We need a six-axis collaborative arm for small machine shops. It loads machines beside people, and moves to another machine when the job changes. So it comes on its own mobile stand, with a two-finger gripper opening at least 120 mm and the depth camera we already use (90 x 25 x 25 mm, two M3 threads 45 mm apart). Plan on 400 a year.

It has to handle 20 kg, gripper included, with the load's centre up to 100 mm beyond the tool face, and reach 1.5 m from shoulder axis to tool face. I want 100°/s at the three big joints and 180°/s at the three near the tool. Base and tool should turn 270° each way, and the elbow should fold 140° from straight. It must return to a point within 0.2 mm and hold its load if power fails. People must see at a glance that it's live. The arm gets hosed down (IP66) in halls of up to 40 °C. The tool face is ISO 9409-1-50-4-M6. The arm's foot takes six M10 on a 220 mm circle, and the stand should also accept our two other arms (six M12 on 262, six M16 on 314). Our cabinet supplies 48 V, 30 A steady and 60 A for 2 s; average draw should be 625 W.

The stand must pass a 1 m opening, put the shoulder 600 to 750 mm above the floor, and keep everything under 200 kg. Standing free, it should carry the full load out to 0.8 m, slowly if need be. For full reach and speed, sites will set M16 floor anchors. Aim for a factory cost of €14,000 without gripper, camera and cabinet. We machine, cut and bend sheet, weld, coat and assemble in house; foundries, forges, extruders, moulders, rubber and printing shops, electronics assemblers and drive suppliers are all within reach.

**Design reasoning**

**What the load does to the arm**

I take 725 mm from shoulder to elbow, 820 mm to the wrist's centre and 118 mm to the tool face: 1,663 mm of reach. Stretched out level, the payload alone puts 20 × 9.81 × 1.763 = 346 N m on the shoulder and 20 × 9.81 × 1.038 = 204 N m on the elbow. With the arm's own weight I estimate 620 and 279 N m. At the wrist it is about 46 N m. So every kilogram beyond the elbow counts, and the joints must shrink toward the tool.

**Choices that shape the arm**

| Question | Chosen | Rejected, and why |
|---|---|---|
| Wrist | J4 rolls the forearm from the elbow; J5 and J6 follow at the wrist | Three joints at the wrist: another 2.6 kg module at 820 mm adds 21 N m to J3, making 300 against 280 rated |
| Joint sizes | Three, each used twice | One size: two 16.5 kg modules for 2.6 kg ones add 2 × 13.9 × 9.81 × 1.545 = 421 N m to J2, over its rating. Six sizes: twice the patterns and moulds |
| Reducer | Strain wave, hollow | Planetary: even 1 arcminute of backlash at J2 moves the tool face 0.48 mm |
| Cores through J1 to J5 | Slack coils | Slip rings: with 2 A ways, 30 A needs 15 ways per pole |
| Standing free | Limited load moment and speed | Ballast: resisting J2's 1,070 N m peak takes 1,070 / (9.81 × 0.284) = 384 kg |

The forearm is cranked by 145 mm, which puts J6 on J4's line. All three wrist axes then cross at one point, so the tool can tilt about it without moving it. A 44 mm crank in the upper arm brings J4 into the plane of J1.

**Torque, axis by axis**

Motor torque is multiplied by the ratio and 0.8 efficiency.

| Axis | Asked, N m | Rated, N m | Peak, N m | Brake, N m |
|---|---|---|---|---|
| J1 | acceleration only | 720 | 1,070 | 1,080 |
| J2 | 620 | 7.5 × 120 × 0.8 = 720 | 1,070 | 9 × 120 = 1,080 |
| J3 | 279 | 3.5 × 100 × 0.8 = 280 | 433 | 450 |
| J4 | 46 | 1 × 100 × 0.8 = 80 | 125 | 120 |
| J5 | 46 | 0.8 × 100 × 0.8 = 64 | 107 | 100 |
| J6 | none with the load on its axis | 64 | 107 | 100 |

J4 keeps the medium bearing because it carries the forearm's bending. Its torque goes on through the small wrist seam, so it gets a short motor and a light brake.

One crossed roller bearing carries each output. In a peak or brake stop I estimate tilting moments of 960 N m on J1's, 390 on J4's and 125 on J5's, against 1,200, 500 and 150 allowed.

**A joint that slides in as one cartridge**

Bearing, gear, motor, brake, encoders and drive board form a cartridge that enters its housing from the output end. It can be tested on the bench, and the board is reached by taking off the cap alone. The housings are 184, 143 and 97 mm across.

Links and housings meet at spigots. Radial screws under a steel band lean by 20° (15° at the wrist), so they pull the spigot onto its stop. The large seam has sixteen M6 at 10 kN: 16 × 10 × sin 20° = 55 kN. I estimate that the three seam sizes gape at 1,900, 760 and 215 N m, above the peaks of J2, J3 and J4. A pin in a slot fixes each joint's zero.

The upper arm's wall is 5 mm. Even if J2's whole peak reached its narrowest section, 141 mm across, the stress would be about 15 MPa, against roughly 60 that sand-cast A356 stands in fatigue when hardened to T6, which the drawings must call for. Casting and stiffness set the wall, not strength.

**Turning without wringing the cores**

The cores are gripped behind each tube, run loose through it, and end in a coil of about four turns, two at J3. The coil winds and unwinds with the joint. The tool flange has no room for one, but needs less than 2 A, so J6 has a capsule slip ring.

Brakes and gate drivers have a 48 V feed of their own. Opening it closes the brakes whatever a processor does. A board in the tool flange makes 24 V for the gripper and the light ring.

**A stand that rolls, stands and bolts down**

Four feet lie 402 mm from the centre, so the tipping line is 402 / √2 = 284 mm away. Robot and stand, gripper included, and the other 18.5 kg of payload resist (162 + 18.5) × 9.81 × 0.284 = 503 N m. Full reach asks more, so the controller holds the base moment to 350 N m, and limits the energy of motion too. The 25.4 mm star plate puts about 49 kg near the floor.

Each foot is clamped between two nuts in an 18 mm hole, which takes an M16 anchor rod instead. With the feet wound up, the stand rolls on four castors. A separate adapter plate carries the threads for all three arms.

**Pieces at 400 a year**

| Pieces | Material | Process, and what it asks |
|---|---|---|
| Housings, links, base | A356 | Sand cast with cores, since the rooms are wider than their openings; rounded inside corners, machined ends |
| Caps, discs | PC-ABS | Moulded; caps with 2 to 9° draft and brass sleeves under the screws |
| Gear cases, output flanges | 7075-T6 | Turned and drilled |
| Motor housings, brake plates, heat sinks | 6061-T6 | Turned; brake plates and heat sinks also milled |
| Rotor shafts, cable tubes | 42CrMo4 | Turned, ground where bearings and seals run; shafts also milled |
| Tool flange | 6061-T6 | Turned, milled, anodised |
| Light ring | Acrylic | Turned |
| Bands | Stainless 304 | Laser cut and rolled |
| Camera bracket, base cover | 5052-H32 | Laser cut; bracket bent |
| Gaskets, heat pads | Foam, silicone | Die cut |
| Drive and tool boards | FR4 | Etched and assembled outside |
| Stand | S235 | Plasma or laser cut plate, sawn tube; welded, with the adapter bolted on; coated |

Gears, motors, bearings, brakes, encoders, seals, connectors, gripper, camera, feet and castors are bought.

**Building and servicing it**

Weld and coat the stand, then fit its feet, castors, adapter and base. Build each cartridge and screw it into its housing. Join J1, J2 and the upper arm, set them on the base, then work outward to the tool flange, feeding the cores through and closing the bands. Plug in the drive boards, fit gaskets and caps, then add bracket and gripper.

**Check against the brief**

| Target | Verdict |
|---|---|
| 20 kg at 100 mm | Missed at full reach until anchor switches are worked out: arm and load put an estimated 620 N m on the base, and the controller allows 350. The joints are to be tested too. Stretched out, J3 needs an estimated 279 of its rated 280 N m, so a slightly heavier arm or a less efficient gear takes it over its rating; then the forearm must be lightened, or J3 given a larger gear and motor. A part between the finger pads lies 190 to 216 mm beyond the tool face, so it must be lighter. The gripper misses the target: nearly shut, it presses with 24 / (2 × 0.096) = 125 N a finger and at a friction of 0.3 holds 2 × 0.3 × 125 / 9.81 = 7.6 kg. A stronger one that also locks itself, opens at least 120 mm and needs no more than the tool board's 2 A at 24 V, light ring included, must be chosen, and its extra weight comes off the part. It must close gently until no finger fits between pad and part |
| Reach 1.5 m | Met: 1,663 mm |
| Speeds | Missed until anchor switches and a scanner are worked out. The drives themselves reach 125, 125, 150 and 3 × 210°/s, all within motor speed over ratio. Standing free, the controller holds the arm far slower. J1 alone can swing the tool face past people at 2.18 × 1.663 = 3.6 m/s, and J2, J3 and J5 together at 3.6 + 2.62 × 0.938 + 3.67 × 0.118 = 6.5 m/s, so a safety scanner must slow the arm when someone comes near, to a speed at which measured contact forces do no harm; cycles get longer. The scanner's place, its view past column and machine, and the distance at which the arm must begin to slow have to be worked out |
| Turning ranges | Arm: ±360° at base and tool, ±160° at the elbow. Missed with the camera's outer cable strapped on: its loops don't last a whole turn, so limits are narrower. Longer loops must be worked out and tried through 270° each way with the camera running, since past 5 m its USB cable needs a repeater; they may snag more easily |
| 0.2 mm | To be tested |
| Hold without power | Met by the arm: every brake exceeds its load, J3's by the smallest factor, with 450 against 279 N m. The gripper's worm locks itself, but with 7.6 kg it misses the full load until the stronger one is chosen |
| Visible when live | Missed while the arm reaches into a machine, which hides the light ring round the tool flange: a second lamp must be added where people see it, such as on the shoulder |
| IP66 | To be tested. Gripper and camera have no rating in the model; their makers must give one, and whichever falls short needs a cover |
| 40 °C | To be tested. Holding full load stretched out for good, the hottest transistors of J2 and J3 are estimated at 145 to 150 °C against a limit of 150; the current may need cutting back. J3 has none to spare, so its brake must then take over the hold |
| Tool, foot, camera, other arms, anchors | Met: four M6 on 50 mm, six M10 on 220, two M3 45 apart, six M12 on 262 and six M16 on 314, and 18 mm holes for M16 rods. But the two dowels under the base must be pulled out before another arm goes on |
| Gripper 120 mm | Met: 140 mm |
| Supply | One large axis at rated torque and top speed takes 7.5 N m × 262 rad/s = 1,960 W at its motor, over the steady 1,440 W but within the 2,880 W allowed for 2 s; the controller must share power. The 625 W average is to be tested |
| 1 m opening | Met: 872 mm over the feet |
| Shoulder height | Met: 660 mm |
| Under 200 kg | Met: 162 kg, estimated |
| Free standing to 0.8 m | To be tested; 350 N m should allow about 0.9 m. Only the controller prevents tipping, so its two limits are safety-rated and always on. Only safety switches that find all four floor anchors bolted down may lift them. These have to be worked out: a foot and an anchor rod sit in the same hole between the same nuts, and a switch must tell them apart. Until then anchored sites don't get full speed, or the full load at full reach, either. Winding up the feet brings the tipping line in to the castors, at worst 300 / √2 − 20 = 192 mm away, where 180.5 × 9.81 × 0.192 = 340 N m tips the stand, so the arm must be folded and unplugged first |
| 400 a year | Served by sand casting, moulded caps and repeated joints |
| €14,000 | Not costed: every piece must be priced first. Three joint sizes, shared patterns and a plain welded stand serve it |

The model that follows has no anchor switches, no scanner, no stronger gripper, no second lamp and no longer loops of the camera's cable. These five, the test of the tipping limits, the other open points above and the costing hold up its release.

design.py (build123d, millimetres) builds the pieces and their assembly, and ends with product, the parts list, where each made piece names the folder of its shop programs. Its other words: bodies: what moves as one, the first standing still; joins: how the copies of a body hold; joints: a tree, each at 0 in the pose drawn; loops: pins that close a linkage; couples: gears, screws, belts and cables; cables: drawn only; order: each copy with the way it comes from, and how far; show: about six seconds of the product at work; yearly: how many are made in a year; spec: the ratings, loads, sizes and flows of such a product; drives: what moves each axis; tools: tool points with their payload. Part 1 of 4:

FILE: design.py
"""Six-axis collaborative arm, 20 kg class, on a mobile pedestal, with gripper and camera."""

import math
from collections import defaultdict
from copy import copy as duplicate
from functools import cache

from build123d import *


# ---------------------------------------------------------------- pose, in degrees
STAND_TURN = 5  # pedestal and base against the arm's plane
SHOULDER_LEAN = 20  # upper arm from upright
ELBOW_BEND = 98  # from straight
FOREARM_ROLL = -3
WRIST_BEND = 105  # from straight
FLANGE_TURN = 4
ELBOW_LIMIT, TURN_LIMIT = 160, 360  # each way from the joint's zero

# ---------------------------------------------------------------- standard parts
PITCH = {2.5: 0.45, 3: 0.5, 4: 0.7, 5: 0.8, 6: 1, 8: 1.25, 10: 1.5, 12: 1.75, 16: 2}
TAP_DRILL = {2.5: 2.05, 3: 2.5, 4: 3.3, 5: 4.2, 6: 5, 8: 6.8, 10: 8.5, 12: 10.2, 16: 14}
CLEAR = {2.5: 2.9, 3: 3.4, 4: 4.5, 5: 5.5, 6: 6.6, 8: 9, 10: 11, 12: 13.5}
HEAD = {2.5: 4.5, 3: 5.5, 4: 7, 5: 8.5, 6: 10, 8: 13, 10: 16, 12: 18}  # ISO 4762
KEY = {2.5: 2, 3: 2.5, 4: 3, 5: 4, 6: 5, 8: 6, 10: 8, 12: 10}
SUNK_HEAD = 2.24  # ISO 10642, times the thread
WASHER = {10: (10.5, 20, 2), 16: (17, 30, 3)}  # ISO 7089: bore, outside, thickness

# ---------------------------------------------------------------- what all joints share
GAP = 1  # between a housing and the member that it turns
FIT = 0.02  # play a side of turned pilots and bonded seats; comes off the shaft
SLIP = 0.06  # the same for a gear case in a casting's milled bore
GRIP, BEARING_PLAY = 0.005, 0.01  # a side at the ball bearings: tight on the ground k5 journals, free in the H7 bores
EFFICIENCY = 0.8  # of a strain wave gear under its rated load
LEAD = 0.5  # lead-in chamfer
EDGE, NOSE_EDGE = 0.5, 0.3  # break on the edges that a hand meets, and on the narrow step of the wrist's housings
SEAM_SLANT = 15
CAST_ROUND = 2.2  # inside corners of castings
BAND_T, BAND_SLIT, BAND_SCREW, BAND_SCREW_L = 0.76, 0.6, 2.5, 5  # a butt seam with a screw on each side
BAND_SEAT, BAND_EDGE = 0.8, 0.2  # how deep the band lies in the neck; the break on its outer edges
CAP_PROUD, CAP_NOTCH_W, CAP_NOTCH_H, CAP_NOTCH_R = 0.6, 3.6, 20, 1.8
GATE_W, GATE_SHARE = 5, 0.6  # the flat at the rim's lowest point where the cap's gate is cut off: its width, and its height in parts of the wall
SLEEVE_L, SLEEVE_WALL, SLEEVE_HEAD, CAP_SPOT_DEPTH = 6, 0.45, 0.8, 1  # the cap screws clamp brass sleeves onto flats in the slanted seam
GASKET_T, GASKET_GAP = 1.5, 1  # closed-cell foam, squeezed by a third
O_RING_DEPTH, O_RING_WIDTH, CASE_CORD, CASE_GROOVE_AT = 0.75, 4 / 3, 1.5, 3.5  # grooves in cords; the gear case's lies behind its flange
SPIGOT_SHORT = 0.1  # a link stops on its shoulder, so far from the socket's floor
SPRING_GAP, SPRING_T, SPRING_SET, SPRING_FREE = 1.2, 0.4, 0.2, 2.2  # wave spring behind the rotor
DISC_T, DISC_LAP, DISC_BEVEL, DISH_DEPTH = 2, 8, 0.8, 2.5
RECESS = 2  # pilots in the output bearing
POCKET_FLOOR = -2  # under the output screws' heads
PIN_PLAY = 0.1  # in the hole or slot that slides onto a clocking pin
LIP, PLATE_PILOT, PLATE_SCREWS, PLATE_PIN_L, PLATE_PIN_IN, PLATE_PIN_AT, PLATE_RING = 2, 3, 4, 12, 4.5, 20, 1
RETAINER_T, RETAINER_GROOVE, RETAINER_DEPTH, RETAINER_LAND, RETAINER_GAP = 0.8, 0.9, 0.8, 1.6, 8  # the ring behind the rotor's front bearing; its gap is in degrees
STATOR_PIN, STATOR_PIN_Z, COIL_GAP = 3, 2.5, 1.5
CODE_HUB, CODE_T, CODE_GAP, CODE_PLAY, SET_SCREW, SET_SCREW_L, READER_SCREW = 4.5, 2.5, 1.5, 0.5, 2.5, 3, 2.5  # the encoders
SINK_FLANGE, SINK_WEB, TUBE_BEARING_W, MOTOR_PLUG_H = 3, 4.5, 4, 12  # the heat sink over brake and encoders
BOARD_T, BOARD_GAP, BOARD_SCREW, SPACER_D, SPACER_L, COOLED_SPAN = 1.6, 4, 3, 5, 6, 96  # so many degrees of the board's underside are free of parts
PLINTH_ROUND, PLINTH_IN, PLINTH_COLLAR, PLUG_NOTCH, PLUG_NOTCH_R = 5, 0.5, 0.3, 0.5, 2  # the heat pad's plinth: its roots, how far it stays inside the rim, round the hub and off the motor plug
PILLAR, PILLARS, PILLAR_AF, PILLAR_L, PILLAR_STUD = 3, 3, 5.5, 10, 6  # under the tool board
MOTOR_PIN_PITCH = 0.29  # in parts of the motor plug's length
MOTOR_LEAD_AT, NECK_LEAD_TURN, SMALL_LEAD, LEAD_HOLE, CONTROL_D = 180, 135, 2, 9.5, 3  # angles are from the neck
BRAKE_LEAD_Z, BRAKE_SLOT_W, BRAKE_SLOT_H = 8.75, 6.4, 12  # over the brake plate; the slot in the heat sink is open to its rim
CLAMP_SCREW, CLAMP_SCREW_L, CLAMP_Z, CLAMP_L, CLAMP_PAD, CLAMP_SPREAD = 3, 10, 6.5, 8, 5.5, 3.4  # the cores' clamp on the motor housing, so far from its rear face
SLIP_RING_R, SLIP_RING_L, SLIP_ROTOR_R, SLIP_ROTOR_L, SLIP_FLANGE = 6.2, 20, 3, 6, 0.8  # in the tube of J6
SLIP_LEADS = {"control": (0.4, -1.7), "minus": (-1.7, 0), "earth": (0.8, 1.5)}  # on both of its ends
# Where the cores lie in a joint's tube, in parts of its lay, and side by side at the board's flat, in pitches
CORES = {"plus": (0.5, 0.85), "minus": (-0.5, 0.85), "earth": (1, -0.2), "control": (-0.35, -0.85)}
LANES = {"plus": -0.5, "minus": -1.5, "earth": 0.5, "control": 1.5}
# The slack coil beyond each joint's tube: its mean radius, how far from the output face it starts, and its whole turns
COILS = {"J1": (42, 60, 4), "J2": (38, 22, 4), "J3": (38, 26, 2), "J4": (30, 24, 4), "J5": (29, 18.5, 4)}

JOINT_SIZES = dict(  # large (J1, J2), medium (J3, J4), small (J5, J6)
    name=("Large", "Medium", "Small"),
    # housing
    barrel_r=(92, 71.5, 48.5), neck_r=(91, 70.5, 47.5), blend=(15, 13, 15),
    neck_z=(108, 85, 67), neck_x=(131, 110, 77), seam_rise=(72, 64, 52), band_w=(23, 19, 12), band_seam=(0, 180, 0), band_screw_off=(7, 7, 5), band_more=((), (120, 240), ()), nose_l=(0, 0, 4),
    # cap and disc
    top_rise=(116, 99, 84), top_slant=(11, 8, 12), cap_round=(20, 13, 11), cap_wall=(3, 2.8, 2.4), cap_draft=(9, 2, 3),
    disc_r=(64, 54.5, 33), dish_r=(38, 32, 19), cap_screws=(4, 4, 3), cap_screw=(4, 3, 2.5), cap_screw_l=(12, 10, 10), cap_circle=(83.5, 64.5, 42.8), cap_spot=(6.35, 5.556, 5.556),
    cap_notch=(20, 0, 0),  # so far over their floors the screw pockets on the cap's tall side open through the skin, which ends there in a land
    # housing, inside
    wall=(6, 5, 4), room_r=(83, 64, 43), ring_z=(24, 20, 16), rim_r=(78, 59, 38.5), rim_t=(12, 9, 9),
    # spigot and socket between members
    spigot_r=(74, 57, 37.5), spigot_play=(0.05, 0.04, 0.03), spigot_bore=(57, 43, 25), ledge_r=(66, 50, 32), face_ring=(138, 105, 68), face_cord=(2, 2, 1.5), key=(6, 5, 4), key_l=(16, 12, 10),
    radial=(6, 5, 4), radial_l=(25, 20, 14), radials=(16, 12, 12), radial_lean=(20, 20, 15), radial_z=(15, 12.4, 7), radial_spot=(7, 6, 0),
    # gear case
    case_r=(80.5, 58.5, 38), case_ring=(158, 114, 73), flange_r=(88.5, 68.5, 45.5), flange_z=(4.5, 4.5, 3.5), flange_t=(6, 4, 3.5),
    case_screw=(4, 4, 3), case_screw_l=(14, 10, 8), case_screws=(24, 16, 12), case_circle=(84.5, 63.5, 42), dowel=(4, 4, 3), dowel_l=(10, 10, 8), stack_pin_hole=(4.3, 4.2, 3.2),
    # lip seal and heavy crossed roller bearing. The tilting moment that it may carry is under a third of its static limit, and lasts 30 million turns
    seal_r=(67.5, 47.5, 29), seal_w=(8, 7, 5), gear_r=(77.5, 55, 35), race_r=(54, 39, 23.5), roller_w=(24, 18, 14), hub_r=(42, 29, 18.5),
    roller_d=(13, 9, 6.5), rollers=(24, 24, 20), tilting=(1200, 500, 150),
    # strain wave gear of the long high-torque series, with its limits for mean and for repeated peak torque
    gear_size=(45, 32, 20), ratio=(120, 100, 100), mean=(806, 281, 64), peak=(1070, 433, 107),
    cup_r=(57, 41, 25.5), cup_l=(55, 40, 27), boss_r=(36, 26, 16), boss_t=(14, 11, 9), gear_bore=(18, 13, 8), teeth_w=(19, 14, 8),
    stack_screw=(8, 5, 3), stack_screw_l=(90, 65, 45), stack_screws=(16, 16, 16), stack_circle=(70, 50, 31),
    out_screw=(12, 8, 5), out_screw_l=(45, 35, 30), out_screws=(8, 8, 8), out_circle=(27, 20, 12),
    # frameless motor and its bearings
    stator_r=(65, 47, 30), stator_bore=(40, 29, 18.5), stator_l=(26, 26, 20), winding=(7, 6, 5), stator_pin_l=(14, 10, 6),
    motor_torque=(7.5, 3.5, 0.8), rpm=(2500, 3500, 3500), watts=(2000, 1300, 300), amps=(42, 28, 6.5), peak_amps=(63, 44, 11),
    bearing=(6908, 6807, 6804), journal_r=(20, 17.5, 10), bearing_r=(31, 23.5, 16), bearing_w=(12, 7, 7), retainer_w=(3.8, 3, 2.4), waves=(6, 4, 3),
    seat_r=(23, 19.3, 11.8), shaft_bore=(16, 13, 8), flat=(0.8, 0.8, 0.5),
    # cable tube; the seal in front of the rotor and the bearing behind it have the same outside
    tube_r=(15, 12.5, 7.5), tube_bore=(13.5, 11, 6.5), tube_bearing=(6706, 6705, 6702), tube_seat_r=(18.5, 16, 10.5), bore_seal_w=(4, 4, 3), lay=(4.6, 4.6, 3),
    # brake and encoders
    plate_r=(76, 55.5, 35.5), plate_t=(8, 7.5, 7), plate_screw=(4, 3, 2.5), plate_screw_l=(16, 14, 12), plate_circle=(71, 51, 32.5),
    brake_r=(38.5, 38.5, 21.5), brake_l=(22, 17, 13), brake_torque=(9, 4.5, 1), brake_watts=(10, 10, 5), brake_screw=(3, 3, 2.5), brake_screw_l=(20, 16, 12), brake_circle=(35, 35, 18.8),
    code_r=(32, 32, 17), inner_code_r=(24, 24, 13.5), reader_circle=(36, 36, 19.8),
    # heat sink, board and leads
    sink_r=(47.5, 47.5, 29.8), board_r=(52, 52, 33), board_bore=(18.5, 18.5, 10.5), board_flat=(46, 46, 29), board_circle=(43.5, 43.5, 26.2),
    plinth_h=(2.8, 2.8, 0), heat_pad_t=(1.5, 1.5, 4.5), heat_pad_span=(76, 76, COOLED_SPAN),
    board_screws=((60, 120, 240, 295), (60, 120, 240, 295), (62, 120, 240)), brake_lead_at=(258, 258, 292), reader_lead_at=(277, 277, 265),
    lead_circle=(44.5, 42, 26), lead_d=(9, 6.5, 3.5), lead_slot=(12.8, 12.8, 9.6), motor_port=(44, 44, 26), motor_plug=((21, 8), (21, 8), (13, 6)), motor_pin=(4, 4, 2),
    core_d=(3.6, 3.6, 2), neck_port=(52.5, 52.5, 34), tube_port=(21, 21, 13),
)


def slope(degrees):
    return math.tan(math.radians(degrees))


class JointSize:
    """One column of JOINT_SIZES and the stations that follow from it. z runs from the housing's output face to its cap, x toward its neck."""

    def __init__(self, column):
        vars(self).update({key: row[column] for key, row in JOINT_SIZES.items()})
        self.static_kn = 44e-3 * (1 - self.roller_d / math.sqrt(8) / self.race_r) * self.rollers * (self.roller_d - 0.5) * self.roller_d / math.sqrt(2)  # ISO 76
        self.spigot_l = self.band_w - 1
        self.face_ring_r = (self.face_ring + self.face_cord) / 2
        self.seat_z = self.flange_z + self.flange_t  # the gear case's seat in the housing
        self.roller_z = self.seal_w
        self.cup_z = self.roller_z + self.roller_w
        self.cup_end = self.cup_z + self.cup_l
        self.motor_z = self.cup_end + 1
        self.spline_z = self.motor_z - self.teeth_w
        self.shaft_z = self.spline_z + 1
        self.front_bearing_z = self.motor_z + LIP
        self.journal_z = self.front_bearing_z + 0.2  # the wave generator seats on the front bearing, not on this step
        self.retainer_z = self.front_bearing_z + self.bearing_w
        self.room_z = self.retainer_z + RETAINER_GROOVE + RETAINER_LAND
        self.stator_z = self.room_z + COIL_GAP + self.winding
        self.plate_z = self.stator_z + self.stator_l + self.winding + COIL_GAP + PLATE_PILOT
        self.brake_z = self.plate_z - PLATE_PILOT + self.plate_t
        self.spring_z = self.brake_z - LIP - SPRING_GAP
        self.rear_bearing_z = self.spring_z - self.bearing_w
        self.motor_ring_z = self.brake_z + self.brake_l + CODE_PLAY
        self.shaft_end = self.motor_ring_z + CODE_HUB
        self.code_z = self.shaft_end + CODE_PLAY + CODE_T  # the faces of both code rings
        self.reader_z = self.code_z + CODE_GAP
        self.web_z = self.reader_z + BOARD_T
        self.sink_z = self.web_z + SINK_WEB
        self.tube_bearing_z = self.code_z + CODE_HUB + CODE_PLAY
        self.tube_end = self.tube_bearing_z + TUBE_BEARING_W
        self.plinth_z = self.sink_z + self.plinth_h
        self.board_z = self.sink_z + BOARD_GAP
        self.board_top = self.board_z + BOARD_T
        self.sink_bore = self.brake_r + PLATE_RING
        self.sink_hub = self.tube_seat_r + 2.5
        self.plinth_r = self.sink_r - PLINTH_IN
        self.collar_r = self.sink_hub + PLINTH_COLLAR
        self.stub_r = self.journal_r - 0.5  # the shaft's two ends with their flats
        self.tube_end_r = self.tube_r - 0.25
        self.key_at = (self.band_seam + 180) % 360
        self.dowel_at = 180 / self.case_screws
        self.clamp_z = self.plate_z - CLAMP_Z
        self.lane_x = self.case_r + 2  # where the cores pass the motor on their way to the neck
        self.mouth = Location(Plane((self.neck_x, 0, self.neck_z), x_dir=(0, 0, 1), z_dir=(1, 0, 0)))
        self.seam = Pos(0, 0, self.neck_z + self.seam_rise) * Rot(0, -SEAM_SLANT, 0)
        self.cap_x = self.barrel_r * slope(SEAM_SLANT) * slope(self.cap_draft)  # the cap's cone meets the slanted seam all round
        self.top = Pos(self.cap_x, 0, self.neck_z + self.top_rise) * Rot(0, -self.top_slant, 0) * Pos(-(self.cap_round + self.disc_r * slope(self.cap_draft)) * slope(self.top_slant), 0, 0)

    def seam_at(self, x):
        return self.neck_z + self.seam_rise + x * slope(SEAM_SLANT)

    @property
    def rated(self):
        return round(min(self.mean, self.motor_torque * self.ratio * EFFICIENCY))

    @property
    def emf(self):
        """Back EMF between two lines at top speed, peak; the currents are rms."""
        return round(self.motor_torque / self.amps * math.sqrt(2 / 3) * self.rpm * math.pi / 30)

    def fitted_with(self, **drive):
        """The same joint with another motor and brake on the same seats."""
        other = duplicate(self)
        vars(other).update(drive)
        return other


LARGE, MEDIUM, SMALL = SIZES = [JointSize(column) for column in range(3)]
# J4 is as wide as J3 to carry the forearm's bending, but its torque goes on through the wrist: it has a short motor, and light springs in its brake
ROLL = MEDIUM.fitted_with(name="Forearm", stator_l=8, motor_torque=1, watts=370, amps=8, peak_amps=12.5, peak=125, brake_torque=1.2, brake_watts=5, lead_d=5)

# ---------------------------------------------------------------- links
SHOULDER_HEIGHT, UPPER_ARM, FOREARM, WRIST_TO_FACE = 240, 725, 820, 118  # from axis to axis
UPPER_L = UPPER_ARM - LARGE.neck_x - MEDIUM.neck_x
UPPER_CRANK = LARGE.neck_z + LARGE.neck_x - MEDIUM.neck_z - MEDIUM.neck_x  # brings J4 into the plane of J1
FORE_L = FOREARM - MEDIUM.neck_z - GAP - SMALL.neck_x
FORE_CRANK = SMALL.neck_z + GAP + SMALL.neck_x  # brings J6 onto the line of J4
UPPER_WALL, FORE_WALL, LINK_END = 5, 4, 10
# Sections at even steps along each link: (offset, half width along the offset, half height)
UPPER_ROWS = [(0, LARGE.neck_r, LARGE.neck_r), (-1.5, 89.5, 89.5), (-4.5, 87.5, 87.5), (-9, 85.5, 85), (-15, 83, 82.5), (-22, 80.5, 79.5), (-29, 77.5, 77),
              (-36, 75, 74.5), (-41, 72.5, 72.5), (-43.5, 71, 71), (-UPPER_CRANK, MEDIUM.neck_r, MEDIUM.neck_r)]
FORE_ROWS = [(0, MEDIUM.neck_r, MEDIUM.neck_r), (5, 67.5, 67.5), (22, 69, 64), (48, 70, 61.5), (78, 68, 59.5), (107, 64.5, 57.5), (130, 59, 55.5), (142, 54.5, 53.5),
             (FORE_CRANK, 52, 52), (FORE_CRANK, 50.5, 50.5), (FORE_CRANK, 49, 49), (FORE_CRANK, 48, 48), (FORE_CRANK, SMALL.neck_r, SMALL.neck_r)]
LINKS = {"upper": (UPPER_ROWS, 0, UPPER_L), "fore": (FORE_ROWS, MEDIUM.band_w, FORE_L)}  # rows, and where the first and the last lie

# ---------------------------------------------------------------- base
BASE_R, BASE_H, BASE_FOOT = 128, SHOULDER_HEIGHT - LARGE.neck_z - GAP, 10
BASE_NECK = LARGE.neck_r + 1.5  # fuller than the band, so that its seat cleans up
BASE_BELL = [(BASE_R - 0.5, BASE_FOOT), (124, 30), (116, 49), (104, 67), (95.5, 85), (BASE_NECK, BASE_H - LARGE.band_w)]  # (radius, height)
BASE_BOLT, BASE_BOLT_L, BASE_BOLTS, BASE_CIRCLE = 10, 35, 6, 110
POCKET_R, POCKET_Z, POCKET_DRAFT, POCKET_FLARE = 12, 16, 2, 28
SPOT_D, SPOT_DEPTH = 21, 1.5  # seats for the bolts' washers
BASE_DOWEL, BASE_DOWEL_L, BASE_DOWEL_CIRCLE, BASE_DOWEL_AT = 8, 16, 112, (30, 210)
BASE_DOWEL_HOLE, BASE_DOWEL_SLOT = BASE_DOWEL + 0.03, BASE_DOWEL + 2  # the base has a hole for the first dowel and a slot for the second
FLOOR_R, FLOOR_T, FLOOR_DEPTH, FLOOR_CIRCLE, FLOOR_SCREW, FLOOR_THREAD = 103, 1.52, 4, 98.5, 3, 7.3  # the cover under the base
FLOOR_OPENING, FLOOR_STEP = 88, 94.5  # its gasket lies between these radii, inside the screws
PAD_W, PAD_H, PAD_Y, INLET_Z, INLET_D, INLET_PITCH = 46, 44, 131, 23, 22, 28  # the connector's pad
PAD_ROOF, PAD_BLEND = 35, 3  # the slope at which its top runs into the bell, and the radius there
INLET_DEPTH, INLET_RING = 48, (25, 1.5)  # its O-ring: bore and cord

# ---------------------------------------------------------------- tool flange: ISO 9409-1-50-4-M6
TOOL_L = WRIST_TO_FACE - SMALL.neck_z - GAP
TOOL_R, TOOL_EDGE, TOOL_FLOOR = 47.8, 6, 33
FACE_R, FACE_H, FACE_BORE, FACE_BORE_DEPTH, FACE_CIRCLE, FACE_SCREW, FACE_SCREWS, FACE_PIN = 31.5, 6.5, 31.5, 6, 25, 6, 4, 6
LOAD_REACH = 100  # how far beyond the face the rated payload may have its centre
LIGHT_W, LIGHT_R, LIGHT_LAND = 4, 48.3, 3  # a bare land lies between the band and the light ring
LIGHT_START = SMALL.band_w + LIGHT_LAND
STRIP_W, STRIP_T, STRIP_LEAD, STRIP_LEAD_AT = 3, 1.2, 2.5, 180  # the LED strip's groove under the light ring
LIGHT_SEAT = SMALL.neck_r - BAND_SEAT
TOOL_BOARD_R, TOOL_BOARD_CIRCLE = 30, 24
SOCKET_Z, SOCKET_AT, SOCKET_THREAD = 28.5, -25, 8
SOCKET_SPOT, SOCKET_SPOT_DEPTH, SOCKET_RING = 12.5, 0.6, (8, 1)  # a flat for its O-ring

# ---------------------------------------------------------------- camera, bracket and gripper
BRACKET_T, BRACKET_R, BRACKET_BEND, BRACKET_BEND_R = 7.94, 42, 45, 12
BRACKET_FLAT, BRACKET_SLOPE, BRACKET_SHELF, BRACKET_CORNER = 50, 25, 46, 6  # straight lengths between the bends
CAMERA_L, CAMERA_W, CAMERA_H, CAMERA_PITCH, CAMERA_IN = 90, 25, 25, 45, 13
COUPLING_R, COUPLING_T, GRIPPER_CIRCLE, PALM_H, CHEEK, FINGER_W = 37.5, 12, 31.5, 38, 17.5, 27
OUTER_PIVOT, INNER_PIVOT, KNUCKLE = (30.6, 55), (12.7, 61.5), (66, 51)
FINGER_LINK, FINGER_OPEN, PAD_L, PAD_T, STROKE, GRIP_PIN = 96, 43, 62, 7.5, 140, 5
WORM_R, WORM_TOP, SECTOR_R, SECTOR_W, WORM_RATIO = 6, 69, 24, 6, 30
GRIPPER_SCREW_AT, GLAND_X, GLAND_R, GLAND_L = 55, 6, 4.5, 5
LINK_SCREWS, PALM_SCREWS = (0.2, 0.3), (75, 83)  # the small heads on the inner links, in parts of their length, and on the palm pad

# ---------------------------------------------------------------- pedestal
STAND_H, STAR_TOP, STAR_T, LEG_L, LEG_W, LEG_ROOT, LEG_CORNER, LEG_ROUND = 420, 125, 25.4, 428, 138, 198, 8, 20
COLUMN_R, TOP_R, TOP_T, TOP_CHAMFER = 152.4, 186, 19.05, 2
COLUMN_WALL, TOP_BORE, DRAIN_D = 6.35, 120, 60
TOP_Z = STAND_H - 2 * TOP_T
GUSSET_T, GUSSET_TOE, GUSSET_NOSE, GUSSET_SNIPE, GUSSET_SLOT = 7.94, 380, 6, (32, 12), (328, 44, 30, 10)
TOP_SCREW, TOP_SCREW_L, TOP_SCREWS, TOP_CIRCLE, SPARE_HOLES = 12, 25, 6, 165, ((131, 12), (157, 16))
FOOT_X, FOOT_R, FOOT_THREAD, FOOT_L, EYE_AT, EYE_THREAD = 402, 34, 16, 172, (408, -46), 12
FOOT_HOLE, FOOT_SOLE = 18, 3  # each foot is clamped between two nuts, in a hole that also takes an anchor rod M16
CASTOR_X, CASTOR_HOLES, CASTOR_SCREW, CASTOR_SCREW_L, CASTOR_PLATE, WHEEL_R, WHEEL_Z = 300, (52, 66), 6, 20, 4, 32, 40

# ---------------------------------------------------------------- outer cable
STRAP_W, STRAP_T, OUTER_CABLE = 22, 1.5, 5.5
HELD = OUTER_CABLE / 2 + 0.3  # the cable's middle over the link, under a strap
# Each strap: its link, its place along the link, and where round the link the cable and the buckle lie
STRAPS = {"Shoulder strap": ("upper", 97, 100, -62), "Upper arm strap": ("upper", 440, 100, -35),
          "Elbow strap": ("fore", 58, 95, -30), "Wrist strap": ("fore", 628, 95, 50)}

UP = (Align.CENTER, Align.CENTER, Align.MIN)
DOWN = (Align.CENTER, Align.CENTER, Align.MAX)
FLIP = Rot(180, 0, 0)


# ================================================================ features
def polar(r, angle):
    return r * math.cos(math.radians(angle)), r * math.sin(math.radians(angle))


def circle_of(r, count, start=0):
    return [polar(r, start + 360 * k / count) for k in range(count)]


def facing_up(points, z):
    return [Pos(x, y, z) for x, y in points]


def facing_down(points, z):
    return [Pos(x, y, z) * FLIP for x, y in points]


def facing_out(r, z, angles, at=Location()):
    return [at * Rot(0, 0, a) * Pos(r, 0, z) * Rot(0, 90, 0) for a in angles]


def chamfered(points):
    """A run of (r, z) corners; a third number is that corner's chamfer, or if negative its radius."""
    out = []
    for k, (r, z, *size) in enumerate(points):
        for other in (points[k - 1], points[(k + 1) % len(points)]) if size else ():
            step = abs(size[0]) / math.dist(other[:2], (r, z))
            out.append((r + (other[0] - r) * step, z + (other[1] - z) * step))
        if not size:
            out.append((r, z))
    return out


def section(points):
    """A half section to revolve about z."""
    face = Face(Wire.make_polygon([(r, 0, z) for r, z in chamfered([p[:2] if p[2:] and p[2] < 0 else p for p in points])]))
    for r, z, size in (p for p in points if p[2:] and p[2] < 0):
        face = face.fillet_2d(-size, [face.vertices().sort_by_distance((r, 0, z))[0]])
    return face


def tube_section(inner, outer, z0, z1, edge=0):
    corner = (edge,) if edge else ()
    return section([(inner, z0, *corner), (outer, z0, *corner), (outer, z1, *corner), (inner, z1, *corner)])


def drill(places, d, depth):
    with Locations(*places):
        Cylinder(d / 2, depth, align=DOWN, mode=Mode.SUBTRACT)


def break_rim(face, r, size=EDGE):
    """The outer edge of a round face, whose z axis points into the metal."""
    revolve(face * section([(r - 2 * size, -size), (r + size, -size), (r + size, 2 * size)]), Axis(face), mode=Mode.SUBTRACT)


def break_mouths(places, d):
    with Locations(*places):
        Cone(d / 2 - EDGE, d / 2 + EDGE, 2 * EDGE, align=DOWN, mode=Mode.SUBTRACT)


def tap(places, d, depth):
    """Blind tapped holes; the core hole runs two pitches past the thread."""
    drill(places, d, depth)
    drill(places, TAP_DRILL[d], depth + 2 * PITCH[d])


def thread_for(d, engaged):
    """The depth of thread that a screw needs which goes in so far."""
    return engaged + 1.5 * PITCH[d]


def radial_angles(j):
    return [360 * (k + 0.5) / j.radials for k in range(j.radials)]


def radial_places(j, mouth, depth):
    """The screws of a seam, so far in from the band's seat. They lean, and so draw the spigot onto its stop."""
    return [at * Rot(0, j.radial_lean, 0) * Pos(0, 0, -depth) for at in facing_out(j.neck_r - BAND_SEAT, -j.radial_z, radial_angles(j), mouth)]


def radial_pocket(j):
    """Diameter of a head's pocket, and how deep the head's face lies in it."""
    return round(SUNK_HEAD * j.radial + 0.1, 1), round(SUNK_HEAD * j.radial / 2 * slope(j.radial_lean) + 0.3, 1)


def radial_wall(j):
    return (j.neck_r - BAND_SEAT - j.spigot_r) / math.cos(math.radians(j.radial_lean))


def band_screw_angles(j, seam):
    off = math.degrees(j.band_screw_off / j.neck_r)
    return [seam + a for a in (-off, off, *j.band_more)]


def key_seat(j, mouth):
    """Where the pin that clocks a seam stands out of the spigot."""
    return facing_out(j.spigot_r, -j.key - 1, [j.key_at], mouth)[0]


def key_slot(j):
    """Width and depth of its slot in the socket's mouth."""
    return j.key + PIN_PLAY / 2, 1.5 * j.key + 1.5


def socket(j, mouth, seam=None):
    """Bore for a spigot, slot for its pin, seat for the band, and the screw holes under it. mouth: z points out of the bore."""
    r, seat, (pocket, sunk), (width, depth) = j.spigot_r, j.neck_r - BAND_SEAT, radial_pocket(j), key_slot(j)
    revolve(mouth * section([(0, 1), (r + LEAD + 1, 1), (r, -LEAD), (r, -j.spigot_l), (0, -j.spigot_l)]), Axis(mouth), mode=Mode.SUBTRACT)
    revolve(mouth * tube_section(seat, seat + 6, -j.band_w, 1), Axis(mouth), mode=Mode.SUBTRACT)
    with Locations(mouth * Rot(0, 0, j.key_at) * Pos((r + seat) / 2, 0, 1)):
        Box(seat - r + 2, width, depth + 1, align=DOWN, mode=Mode.SUBTRACT)
    rim, bore = sunk - (pocket - SUNK_HEAD * j.radial) / 2, CLEAR[j.radial] / 2
    hole = section([(0, 4), (pocket / 2, 4), (pocket / 2, -rim), (bore, bore - pocket / 2 - rim), (bore, -radial_wall(j) - 2), (0, -radial_wall(j) - 2)])
    with Locations(*radial_places(j, mouth, 0)):
        add(Solid.revolve(hole, 360, Axis.Z), mode=Mode.SUBTRACT)
    tap(facing_out(seat, -j.band_w / 2, band_screw_angles(j, j.band_seam if seam is None else seam), mouth), BAND_SCREW, BAND_SCREW_L + 0.5)


def spigot_profile(j, root):
    """A link's spigot, pointing to -z from z = 0; it stops on the link's shoulder."""
    end = -j.spigot_l + SPIGOT_SHORT
    return [(j.spigot_bore, end), (j.spigot_r - j.spigot_play, end, LEAD), (j.spigot_r - j.spigot_play, root), (j.spigot_bore, root)]


def spigot_holes(j, mouth):
    """They begin a little outside the spigot, since they enter it at a slant."""
    return radial_places(j, mouth, radial_wall(j) - j.radial / 4)


def spigot_spot(j):
    """Where the screws lean most, a spot face gives each drill a square start. Its depth, from where the hole begins."""
    return round(j.radial / 4 + j.radial_spot / 2 * slope(j.radial_lean) + 0.2, 1)


def radial_thread(j):
    return thread_for(j.radial, radial_pocket(j)[1] + j.radial_l - radial_wall(j) + j.radial / 4)


def face_groove(j):
    """Inner and outer radius and depth of the O-ring's groove in a spigot's end."""
    half = O_RING_WIDTH * j.face_cord / 2
    return j.face_ring_r - half, j.face_ring_r + half, O_RING_DEPTH * j.face_cord


def seal_spigot(j, mouth, short=SPIGOT_SHORT):
    """The groove in a spigot's end, and the holes for its screws and its pin, which are blind so that nothing passes the O-ring by."""
    inner, outer, depth = face_groove(j)
    revolve(mouth * tube_section(inner, outer, -j.spigot_l - 1, short - j.spigot_l + depth), Axis(mouth), mode=Mode.SUBTRACT)
    if j.radial_spot:
        drill(spigot_holes(j, mouth), j.radial_spot, spigot_spot(j))
    tap(spigot_holes(j, mouth), j.radial, radial_thread(j))
    drill([key_seat(j, mouth)], j.key, j.key_l / 2)


def tee(j, barrel_r, neck_r, blend):
    """Barrel and neck, blended, longer than the housing at all three ends."""
    with BuildPart() as body:
        with Locations((0, 0, j.neck_z)):
            Cylinder(barrel_r, 2 * j.neck_z + 80, rotation=(0, 0, 180))
        with Locations(j.mouth * Pos(0, 0, 40)):
            Cylinder(neck_r, j.neck_x + 40, align=DOWN)
        fillet([e for e in body.edges() if e.geom_type not in (GeomType.LINE, GeomType.CIRCLE)], blend)
    return body.part


def link_row(link, z):
    """A link's row at z, on a Catmull-Rom curve through its rows that is level at both ends."""
    rows, first, last = LINKS[link]
    s = min(max((z - first) / (last - first), 0), 1) * (len(rows) - 1)
    k = min(int(s), len(rows) - 2)
    t, near = s - k, [rows[1], *rows, rows[-2]][k:k + 4]
    return [b + t * ((c - a) / 2 + t * (a - 2.5 * b + 2 * c - d / 2 + t * (1.5 * (b - c) + (d - a) / 2))) for a, b, c, d in zip(*near)]


def link_body(link, start, end, wall=0):
    """A link's skin from start to end, or with wall the room inside it."""
    rings, count = [], len(LINKS[link][0])
    for k in range(count):
        z = start + (end - start) * k / (count - 1)
        x, wide, high = link_row(link, z)
        lean = (link_row(link, z + 1)[0] - link_row(link, z - 1)[0]) / 2
        rings.append(Wire([Edge.make_ellipse(wide - wall * math.hypot(1, lean), min(high - wall, wide - wall * math.hypot(1, lean)), Plane.XY.shift_origin((x, 0, 0)).offset(z))]))
    return Solid.make_loft(rings)


# ================================================================ castings
def housing_room(j):
    """The hollow of a housing, between its front ring, its rear rim and the ledge in its neck."""
    with BuildPart() as room:
        add(tee(j, j.barrel_r - j.wall, j.room_r, j.blend + j.wall))
        split(bisect_by=Plane.XY.offset(j.ring_z))
        split(bisect_by=Plane(j.seam).offset(-j.rim_t), keep=Keep.BOTTOM)
        split(bisect_by=Plane(j.mouth).offset(-j.spigot_l - j.wall), keep=Keep.BOTTOM)
        fillet(room.faces().filter_by(GeomType.PLANE).edges(), CAST_ROUND)
    return room.part


def cap_screw_points(j):
    return [(x, y, j.seam_at(x)) for x, y in circle_of(j.cap_circle, j.cap_screws, 180 / j.cap_screws)]


def case_thread(j):
    return thread_for(j.case_screw, j.case_screw_l - j.flange_t)


def cap_thread(j):
    return thread_for(j.cap_screw, j.cap_screw_l - SLEEVE_L)


def dowel_depth(j):
    return j.dowel_l - j.dowel + 1


@cache
def make_housing(j):
    with BuildPart() as housing:
        add(tee(j, j.barrel_r, j.neck_r, j.blend))
        split(bisect_by=Plane.XY)
        split(bisect_by=Plane(j.seam), keep=Keep.BOTTOM)
        split(bisect_by=Plane(j.mouth), keep=Keep.BOTTOM)
        add(housing_room(j), mode=Mode.SUBTRACT)
        # Front: recess and pilot bore for the gear case
        recess = j.flange_r + 0.3
        revolve(section([(0, -1), (recess, -1), (recess, j.seat_z), (j.case_r, j.seat_z, LEAD), (j.case_r, j.ring_z + 1), (0, j.ring_z + 1)]), Axis.Z, mode=Mode.SUBTRACT)
        if j.nose_l:  # a step down to the next band's size
            revolve(tube_section(j.neck_r, j.barrel_r + 3, -1, j.nose_l), Axis.Z, mode=Mode.SUBTRACT)
            break_rim(Location(), j.neck_r, NOSE_EDGE)
            break_rim(Pos(0, 0, j.nose_l), j.barrel_r, NOSE_EDGE)
        tap(facing_down(circle_of(j.case_circle, j.case_screws), j.seat_z), j.case_screw, case_thread(j))
        drill(facing_down([polar(j.case_circle, j.dowel_at)], j.seat_z), j.dowel, dowel_depth(j))
        # Rear: opening and blind tapped holes for the cap
        drill([Pos(0, 0, 2 * j.neck_z + 40)], 2 * j.rim_r, j.neck_z + 40)
        for x, y, z in cap_screw_points(j):
            drill([Pos(x, y, z + 2)], j.cap_spot, 2 + CAP_SPOT_DEPTH)
            tap([Pos(x, y, z - CAP_SPOT_DEPTH)], j.cap_screw, cap_thread(j))
        # Neck
        drill([j.mouth], 2 * j.ledge_r, j.spigot_l + j.wall + 1)
        socket(j, j.mouth)
    return housing.part


UPPER_ENDS = [(LARGE, Location()), (MEDIUM, Pos(-UPPER_CRANK, 0, UPPER_L) * FLIP)]  # the mouths that its spigots go into
FORE_END = Pos(FORE_CRANK, 0, FORE_L) * FLIP


def rounded_core(core):
    return core.fillet(CAST_ROUND, core.faces().filter_by(GeomType.PLANE).edges())


def upper_arm_room():
    return rounded_core(link_body("upper", LINK_END, UPPER_L - LINK_END, UPPER_WALL))


@cache
def make_upper_arm():
    with BuildPart() as arm:
        add(link_body("upper", 0, UPPER_L))
        add(upper_arm_room(), mode=Mode.SUBTRACT)
        for j, mouth in UPPER_ENDS:
            revolve(mouth * section(spigot_profile(j, 1)), Axis(mouth))
            drill([mouth * Pos(0, 0, LINK_END + 1)], 2 * j.spigot_bore, LINK_END + 2)
            seal_spigot(j, mouth)
            break_rim(mouth, j.neck_r)
    return arm.part


FORE_ROOM_Z = MEDIUM.spigot_l + MEDIUM.wall


def forearm_room():
    return rounded_core(link_body("fore", FORE_ROOM_Z, FORE_L - LINK_END, FORE_WALL))


@cache
def make_forearm():
    with BuildPart() as arm:
        Cylinder(MEDIUM.neck_r - BAND_SEAT, MEDIUM.band_w, align=UP)
        add(link_body("fore", MEDIUM.band_w, FORE_L))
        add(forearm_room(), mode=Mode.SUBTRACT)
        drill([FLIP], 2 * MEDIUM.ledge_r, FORE_ROOM_Z + 1)
        socket(MEDIUM, FLIP)
        revolve(FORE_END * section(spigot_profile(SMALL, 1)), Axis(FORE_END))
        drill([FORE_END * Pos(0, 0, LINK_END + 1)], 2 * SMALL.spigot_bore, LINK_END + 2)
        seal_spigot(SMALL, FORE_END)
        break_rim(FORE_END, SMALL.neck_r)
    return arm.part


BASE_MOUTH, BASE_BAND_SEAM = Pos(0, 0, BASE_H), 90
BASE_DOWELS, BASE_DOWEL_DEPTH = [polar(BASE_DOWEL_CIRCLE, a) for a in BASE_DOWEL_AT], BASE_DOWEL_L / 2 + 2
BASE_ROOM = [(FLOOR_OPENING, 0), (FLOOR_OPENING, 13), (111, 18, -4), (107, 44), (84, 78), (79, BASE_H - LARGE.spigot_l - LARGE.wall, -4)]  # (radius, height)
INLET = Location(Plane((0, PAD_Y, INLET_Z), x_dir=(1, 0, 0), z_dir=(0, 1, 0)))
FLOOR_SCREWS = circle_of(FLOOR_CIRCLE, BASE_BOLTS, 15)
INLET_SCREWS = [(x * INLET_PITCH / 2, y * INLET_PITCH / 2) for x in (-1, 1) for y in (-1, 1)]


def bolt_pocket():
    with BuildPart() as pocket:
        with BuildSketch(Plane.XY.offset(POCKET_Z + SPOT_DEPTH)):
            with BuildLine():
                x, y = polar(POCKET_R, 90 + POCKET_FLARE)
                arc = ThreePointArc((BASE_CIRCLE + x, y), (BASE_CIRCLE - POCKET_R, 0), (BASE_CIRCLE + x, -y))
                Polyline(arc @ 0, arc @ 0 - (arc % 0) * 30, arc @ 1 + (arc % 1) * 30, arc @ 1)
            make_face()
        extrude(amount=BASE_BELL[-1][1] - POCKET_Z, taper=-POCKET_DRAFT)
        fillet(pocket.edges().group_by(Axis.Z)[0], CAST_ROUND)
    return pocket.part

def base_outside(stock=0):
    """The base's bell as cast, with stock on its two ends."""
    pocket = bolt_pocket()
    with BuildPart() as pad:
        with BuildSketch(Plane.XY.offset(-stock)):
            with Locations((0, PAD_Y - 17)):
                Rectangle(PAD_W, 40)
        extrude(amount=2 * PAD_H, taper=1)
        split(bisect_by=Plane(Pos(0, PAD_Y, PAD_H) * Rot(-PAD_ROOF, 0, 0)), keep=Keep.BOTTOM)
    with BuildPart() as bell:
        with BuildSketch(Plane.XZ):
            with BuildLine():
                Spline(*BASE_BELL, tangents=((-0.05, 1), (-0.03, 1)))
                Polyline(BASE_BELL[-1], (BASE_NECK - 0.5, BASE_H + stock), (0, BASE_H + stock), (0, -stock), (BASE_R, -stock), BASE_BELL[0])
            make_face()
        revolve(axis=Axis.Z)
        add(pad.part)
        fillet([edge for edge in bell.edges(Select.NEW) if edge.center().Z > 1 - stock], PAD_BLEND)
        with PolarLocations(0, BASE_BOLTS):
            add(pocket, mode=Mode.SUBTRACT)
    return bell.part


def base_room(stock=0):
    """The base's hollow, less the bosses behind the bolt pockets."""
    with BuildPart() as room:
        revolve(section([(0, -stock), (BASE_ROOM[0][0], -stock), *BASE_ROOM[1:], (LARGE.ledge_r, BASE_ROOM[-1][1]), (LARGE.ledge_r - 1, BASE_H + stock), (0, BASE_H + stock)]), Axis.Z)
        with Locations((0, 0, -5)), PolarLocations(BASE_CIRCLE, BASE_BOLTS):
            Cone(POCKET_R + 6, POCKET_R + 8, 90, align=UP, mode=Mode.SUBTRACT)
    return room.part


@cache
def make_base():
    with BuildPart() as base:
        add(base_outside())
        add(base_room(), mode=Mode.SUBTRACT)
        split(bisect_by=Plane(INLET), keep=Keep.BOTTOM)
        drill(facing_up(circle_of(BASE_CIRCLE, BASE_BOLTS), POCKET_Z + SPOT_DEPTH + 1), SPOT_D, SPOT_DEPTH + 1)
        socket(LARGE, BASE_MOUTH, BASE_BAND_SEAM)
        drill(facing_down(circle_of(BASE_CIRCLE, BASE_BOLTS), 0), CLEAR[BASE_BOLT], POCKET_Z)
        drill(facing_down(BASE_DOWELS[:1], 0), BASE_DOWEL_HOLE, BASE_DOWEL_DEPTH)
        with BuildSketch():
            with Locations(BASE_DOWELS[1]):
                SlotOverall(BASE_DOWEL_SLOT, BASE_DOWEL_HOLE, rotation=BASE_DOWEL_AT[1])
        extrude(amount=BASE_DOWEL_DEPTH, mode=Mode.SUBTRACT)
        mouths = [edge for edge in base.edges().filter_by(Plane.XY) if abs(edge.center().Z) < 0.01 and min((edge @ 0.5 - Vector(*at)).length for at in BASE_DOWELS) < BASE_DOWEL]
        chamfer(mouths, LEAD)
        drill([FLIP], 2 * FLOOR_R, FLOOR_DEPTH)
        drill([FLIP], 2 * FLOOR_STEP, FLOOR_DEPTH + GASKET_GAP)
        tap(facing_down(FLOOR_SCREWS, FLOOR_DEPTH), FLOOR_SCREW, FLOOR_THREAD)
        drill([INLET], INLET_D, INLET_DEPTH)
        tap([INLET * at for at in facing_up(INLET_SCREWS, 0)], 3, 8)
    return base.part


# ================================================================ covers
@cache
def make_base_cover():
    with BuildPart() as cover:
        Cylinder(FLOOR_R - 0.5, FLOOR_T, align=UP)
        drill(facing_up(FLOOR_SCREWS, FLOOR_T), CLEAR[FLOOR_SCREW], FLOOR_T)
    return cover.part


@cache
def make_base_gasket():
    with BuildPart() as gasket:
        revolve(tube_section(FLOOR_OPENING, FLOOR_STEP - 0.3, 0, GASKET_T), Axis.Z)
    return gasket.part


def cap_body(j, wall=0):
    """The cap's outside, or with wall its hollow; both reach below the seam."""
    low, high = j.seam_at(-j.barrel_r) - 10, 2 * j.neck_z + 40
    radius = lambda z: j.barrel_r + CAP_PROUD - wall - (z - j.seam_at(j.cap_x)) * slope(j.cap_draft)
    with BuildPart() as body:
        with Locations((j.cap_x, 0, low)):
            Cone(radius(low), radius(high), high - low, align=UP)
        split(bisect_by=Plane(j.top).offset(-wall), keep=Keep.BOTTOM)
        fillet(body.faces().filter_by(GeomType.PLANE).sort_by(Axis.Z)[-1].edges(), j.cap_round - wall)
    return body.part


def cap_seat_z(z):
    """The floor of a screw's pocket, over the seam at z."""
    return z - CAP_SPOT_DEPTH + SLEEVE_L - SLEEVE_HEAD


def sleeve_r(j):
    return CLEAR[j.cap_screw] / 2 + SLEEVE_WALL


def cap_room(j):
    """What the mould's core forms: the hollow, less the screw bosses and the ledge under the disc."""
    boss = HEAD[j.cap_screw] / 2 + 2
    with BuildPart() as room:
        add(cap_body(j, j.cap_wall))
        with Locations(j.top * Pos(0, 0, -DISC_T - j.cap_wall + 0.6)):
            Cone(j.disc_r - 1, j.disc_r + 4, 4, align=UP, mode=Mode.SUBTRACT)
        for x, y, z in cap_screw_points(j):
            with BuildSketch(Plane.XY.offset(z - 5)):
                SlotCenterPoint((x * 1.1, y * 1.1), (x, y), 2 * boss)
            extrude(amount=60, taper=-0.7, mode=Mode.SUBTRACT)
    return room.part


def disc_seat(j, play=0):
    """Section of the disc's recess and of the window in it, about the cap's top."""
    window = j.disc_r - DISC_LAP
    return [(0, 1), (j.disc_r + play + DISC_BEVEL / 2, 1), (j.disc_r + play - DISC_BEVEL, -DISC_T), (window, -DISC_T), (window - 1.6, -DISC_T - 4), (0, -DISC_T - 4)]


@cache
def make_cap(j):
    with BuildPart() as cap:
        add(cap_body(j))
        split(bisect_by=Plane(j.seam).offset(GASKET_GAP))
        rim = cap.part.bounding_box().min
        with Locations((rim.X, 0, rim.Z)):
            Box(1.5, GATE_W, GATE_SHARE * j.cap_wall + 0.1, align=(Align.MIN, Align.CENTER, Align.MIN))
        split(bisect_by=Plane(j.seam).offset(GASKET_GAP))
        add(cap_room(j), mode=Mode.SUBTRACT)
        revolve(j.top * section(disc_seat(j, 0.15)), Axis(j.top), mode=Mode.SUBTRACT)
        pocket = HEAD[j.cap_screw] / 2 + 0.25
        for x, y, z in cap_screw_points(j):
            with Locations((x, y, cap_seat_z(z))):
                Cone(pocket, pocket + 0.6, 60, align=UP, mode=Mode.SUBTRACT)
                Cylinder(sleeve_r(j), 8, align=DOWN, mode=Mode.SUBTRACT)
            if j.cap_notch and x < 0:
                with BuildSketch(Plane((x, y, cap_seat_z(z) + j.cap_notch), x_dir=(-y, x, 0), z_dir=(x, y, 0))) as notch:
                    Polygon((CAP_NOTCH_W / 2, 0), (pocket, CAP_NOTCH_H), (-pocket, CAP_NOTCH_H), (-CAP_NOTCH_W / 2, 0), align=None)
                    fillet(notch.vertices().group_by(Axis.Y)[0], CAP_NOTCH_R)
                extrude(amount=10, mode=Mode.SUBTRACT)
    return cap.part


def disc_profile(j):
    r, step = j.dish_r, DISH_DEPTH
    return [(0, -step), (r - 1.4 * step, -step), (r, 0), (j.disc_r, 0), (j.disc_r - DISC_BEVEL, -DISC_T),
            (r + 0.6, -DISC_T), (r + 0.6 - 1.4 * step, -step - DISC_T), (0, -step - DISC_T)]


@cache
def make_disc(j):
    with BuildPart() as disc:
        revolve(section(disc_profile(j)), Axis.Z)
        fillet([e for e in disc.edges().filter_by(GeomType.CIRCLE) if e.radius < j.dish_r + 1], 2)
    return disc.part


def gasket_sizes(j):
    """Half axes of its outside and inside, and its screw holes, in the seam's plane."""
    stretch = 1 / math.cos(math.radians(SEAM_SLANT))
    return (j.barrel_r * stretch, j.barrel_r), (j.rim_r * stretch, j.rim_r), [(x * stretch, y) for x, y, _ in cap_screw_points(j)]


@cache
def make_gasket(j):
    outer, inner, holes = gasket_sizes(j)
    with BuildPart() as gasket:
        with BuildSketch():
            Ellipse(*outer)
            Ellipse(*inner, mode=Mode.SUBTRACT)
            with Locations(*holes):
                Circle(sleeve_r(j) + 0.3, mode=Mode.SUBTRACT)
        extrude(amount=GASKET_T)
    return gasket.part


@cache
def make_band(j):
    """A rolled strip; its seam lies at +x and its front edge on z = 0."""
    seat = j.neck_r - BAND_SEAT
    slit = math.degrees(BAND_SLIT / seat)
    rear, front = 0.2 - j.band_w, -0.2
    with BuildPart() as band:
        revolve(Rot(0, 0, slit / 2) * section([(seat, rear), (seat + BAND_T, rear, BAND_EDGE), (seat + BAND_T, front, BAND_EDGE), (seat, front)]), Axis.Z, 360 - slit)
        drill(facing_out(j.neck_r + 1, -j.band_w / 2, band_screw_angles(j, 0)), CLEAR[BAND_SCREW], 3)
    return band.part


# ================================================================ tool flange, bracket
def tool_flange_profile():
    j, body_z, shoulder = SMALL, LIGHT_START + LIGHT_W, TOOL_L - FACE_H
    return [(j.spigot_r, 0, LEAD), (LIGHT_SEAT, 0, 0.3), (LIGHT_SEAT, body_z), (TOOL_R, body_z),
            (TOOL_R, shoulder, -TOOL_EDGE), (FACE_R, shoulder), (FACE_R, TOOL_L, LEAD), (FACE_BORE / 2, TOOL_L, LEAD),
            (FACE_BORE / 2, TOOL_L - FACE_BORE_DEPTH), (0, TOOL_L - FACE_BORE_DEPTH), (0, TOOL_FLOOR), (j.ledge_r, TOOL_FLOOR), (j.ledge_r, j.spigot_l), (j.spigot_r, j.spigot_l)]


FACE_HOLES = circle_of(FACE_CIRCLE, FACE_SCREWS, 45)
FACE_PIN_AT = polar(FACE_CIRCLE, 90)
TOOL_PILLARS = circle_of(TOOL_BOARD_CIRCLE, PILLARS, 0)
LIGHT_Z = LIGHT_START + LIGHT_W / 2
STRIP_GROOVE = (LIGHT_SEAT - STRIP_T, LIGHT_Z - STRIP_W / 2, LIGHT_Z + STRIP_W / 2)
STRIP_HOLE = facing_out(LIGHT_SEAT - STRIP_T, LIGHT_Z, [STRIP_LEAD_AT])
TOOL_SOCKET = facing_out(TOOL_R - SOCKET_SPOT_DEPTH, SOCKET_Z, [SOCKET_AT])[0]


@cache
def make_tool_flange():
    with BuildPart() as flange:
        revolve(section(tool_flange_profile()), Axis.Z)
        socket(SMALL, FLIP)
        tap(facing_up(FACE_HOLES, TOOL_L), FACE_SCREW, 10)
        drill(facing_up([FACE_PIN_AT], TOOL_L), FACE_PIN, 8)
        tap(facing_down(TOOL_PILLARS, TOOL_FLOOR), PILLAR, 7)
        revolve(tube_section(STRIP_GROOVE[0], LIGHT_R, *STRIP_GROOVE[1:]), Axis.Z, mode=Mode.SUBTRACT)
        drill([at * Pos(0, 0, 0.5) for at in STRIP_HOLE], STRIP_LEAD, 15)
        drill([TOOL_SOCKET * Pos(0, 0, 1)], SOCKET_SPOT, 1)
        drill([TOOL_SOCKET], SOCKET_THREAD, 17)
    return flange.part


def light_ring_profile():
    return [(LIGHT_SEAT + 0.05, 0), (LIGHT_R, 0, 0.3), (LIGHT_R, LIGHT_W, 0.3), (LIGHT_SEAT + 0.05, LIGHT_W)]


@cache
def make_light_ring():
    with BuildPart() as ring:
        revolve(section(light_ring_profile()), Axis.Z)
    return ring.part


BRACKET_MID = BRACKET_BEND_R + BRACKET_T / 2
BRACKET_RISE = 2 * BRACKET_MID * (1 - math.cos(math.radians(BRACKET_BEND))) + BRACKET_SLOPE * math.sin(math.radians(BRACKET_BEND))
SHELF_Y = BRACKET_FLAT + 2 * BRACKET_MID * math.sin(math.radians(BRACKET_BEND)) + BRACKET_SLOPE * math.cos(math.radians(BRACKET_BEND))
CAMERA_Y = SHELF_Y + BRACKET_SHELF - CAMERA_IN
CAMERA_SCREWS = [(x * CAMERA_PITCH / 2, CAMERA_Y) for x in (-1, 1)]


@cache
def make_camera_bracket():
    """It lies on the tool face at z = 0 and steps back toward the wrist along +y."""
    with BuildPart() as bracket:
        with BuildSketch(Plane.YZ):
            with BuildLine():
                flat = Line((-BRACKET_R, BRACKET_T / 2), (BRACKET_FLAT, BRACKET_T / 2))
                bend = JernArc(flat @ 1, flat % 1, BRACKET_MID, -BRACKET_BEND)
                slope = PolarLine(bend @ 1, BRACKET_SLOPE, -BRACKET_BEND)
                back = JernArc(slope @ 1, slope % 1, BRACKET_MID, BRACKET_BEND)
                PolarLine(back @ 1, BRACKET_SHELF, 0)
            trace(line_width=BRACKET_T)
        extrude(amount=BRACKET_R + 1, both=True)
        with BuildSketch() as plan:
            with Locations((0, (SHELF_Y + BRACKET_SHELF) / 2)):
                Rectangle(2 * BRACKET_R, SHELF_Y + BRACKET_SHELF)
            fillet(plan.vertices().group_by(Axis.Y)[-1], BRACKET_CORNER)
            Circle(BRACKET_R)
        extrude(amount=50, both=True, mode=Mode.INTERSECT)
        drill(facing_down([(0, 0)], 0), FACE_BORE + 0.5, BRACKET_T)
        drill(facing_down([*FACE_HOLES, FACE_PIN_AT], 0), CLEAR[FACE_SCREW], BRACKET_T)
        drill(facing_down(CAMERA_SCREWS, -BRACKET_RISE), CLEAR[3], BRACKET_T)
    return bracket.part


# ================================================================ pedestal
def star_outline():
    w, c = LEG_W / 2, LEG_CORNER
    leg = [(LEG_ROOT, -w), (LEG_L - c, -w), (LEG_L, c - w), (LEG_L, w - c), (LEG_L - c, w), (LEG_ROOT, w)]
    return round_the_legs(leg)


def round_the_legs(points, legs=(0, 90, 180, 270)):
    return [tuple(Vector(x, y).rotate(Axis.Z, a))[:2] for a in legs for x, y in points]


CASTOR_SCREWS = [(x * CASTOR_HOLES[0] / 2, y * CASTOR_HOLES[1] / 2) for x in (-1, 1) for y in (-1, 1)]
FOOT_HOLES = round_the_legs([(FOOT_X, 0)])
STAR_HOLES = {EYE_THREAD: [EYE_AT], CASTOR_SCREW: round_the_legs([(CASTOR_X + x, y) for x, y in CASTOR_SCREWS])}


def star_sketch():
    with BuildSketch() as star:
        Polygon(*star_outline(), align=None)
        fillet(star.vertices().group_by(SortBy.DISTANCE)[0], LEG_ROUND)
        Circle(DRAIN_D / 2, mode=Mode.SUBTRACT)
    return star.sketch


@cache
def make_star_plate():
    outline = star_sketch()
    with BuildPart() as plate:
        extrude(outline, STAR_T, dir=(0, 0, 1))
        chamfer(plate.edges().filter_by(Plane.XY), EDGE)
        drill(facing_up(FOOT_HOLES, STAR_T), FOOT_HOLE, STAR_T)
        break_mouths(facing_up(FOOT_HOLES, STAR_T) + facing_down(FOOT_HOLES, 0), FOOT_HOLE)
        for thread, points in STAR_HOLES.items():
            drill(facing_up(points, STAR_T), thread, STAR_T)
            break_mouths(facing_up(points, STAR_T), thread)
    return plate.part


@cache
def make_column():
    with BuildPart() as column:
        revolve(tube_section(COLUMN_R - COLUMN_WALL, COLUMN_R, 0, TOP_Z - STAR_TOP), Axis.Z)
    return column.part


def gusset_outline():
    h, (low, high) = TOP_Z - STAR_TOP, GUSSET_SNIPE
    return [(COLUMN_R + low, 0), (GUSSET_TOE, 0), (GUSSET_TOE, GUSSET_NOSE), (TOP_R - 2, h), (COLUMN_R + high, h), (COLUMN_R, h - high), (COLUMN_R, low)]


GUSSET_SLOPE = math.degrees(math.atan2(TOP_Z - STAR_TOP - GUSSET_NOSE, TOP_R - 2 - GUSSET_TOE))


@cache
def make_gusset():
    x, y, length, width = GUSSET_SLOT
    with BuildPart() as gusset:
        with BuildSketch():
            Polygon(*gusset_outline(), align=None)
            with Locations((x, y)):
                SlotOverall(length, width, rotation=GUSSET_SLOPE, mode=Mode.SUBTRACT)
        extrude(amount=GUSSET_T)
    return gusset.part


TOP_HOLES = circle_of(TOP_CIRCLE, TOP_SCREWS, 30)
TOP_COUNTERBORE = (HEAD[TOP_SCREW] + 4, TOP_SCREW + 0.5)


@cache
def make_top_ring():
    with BuildPart() as ring:
        revolve(tube_section(TOP_BORE, TOP_R, 0, TOP_T, EDGE), Axis.Z)
        drill(facing_up(TOP_HOLES, TOP_T), TOP_SCREW, TOP_T)
    return ring.part
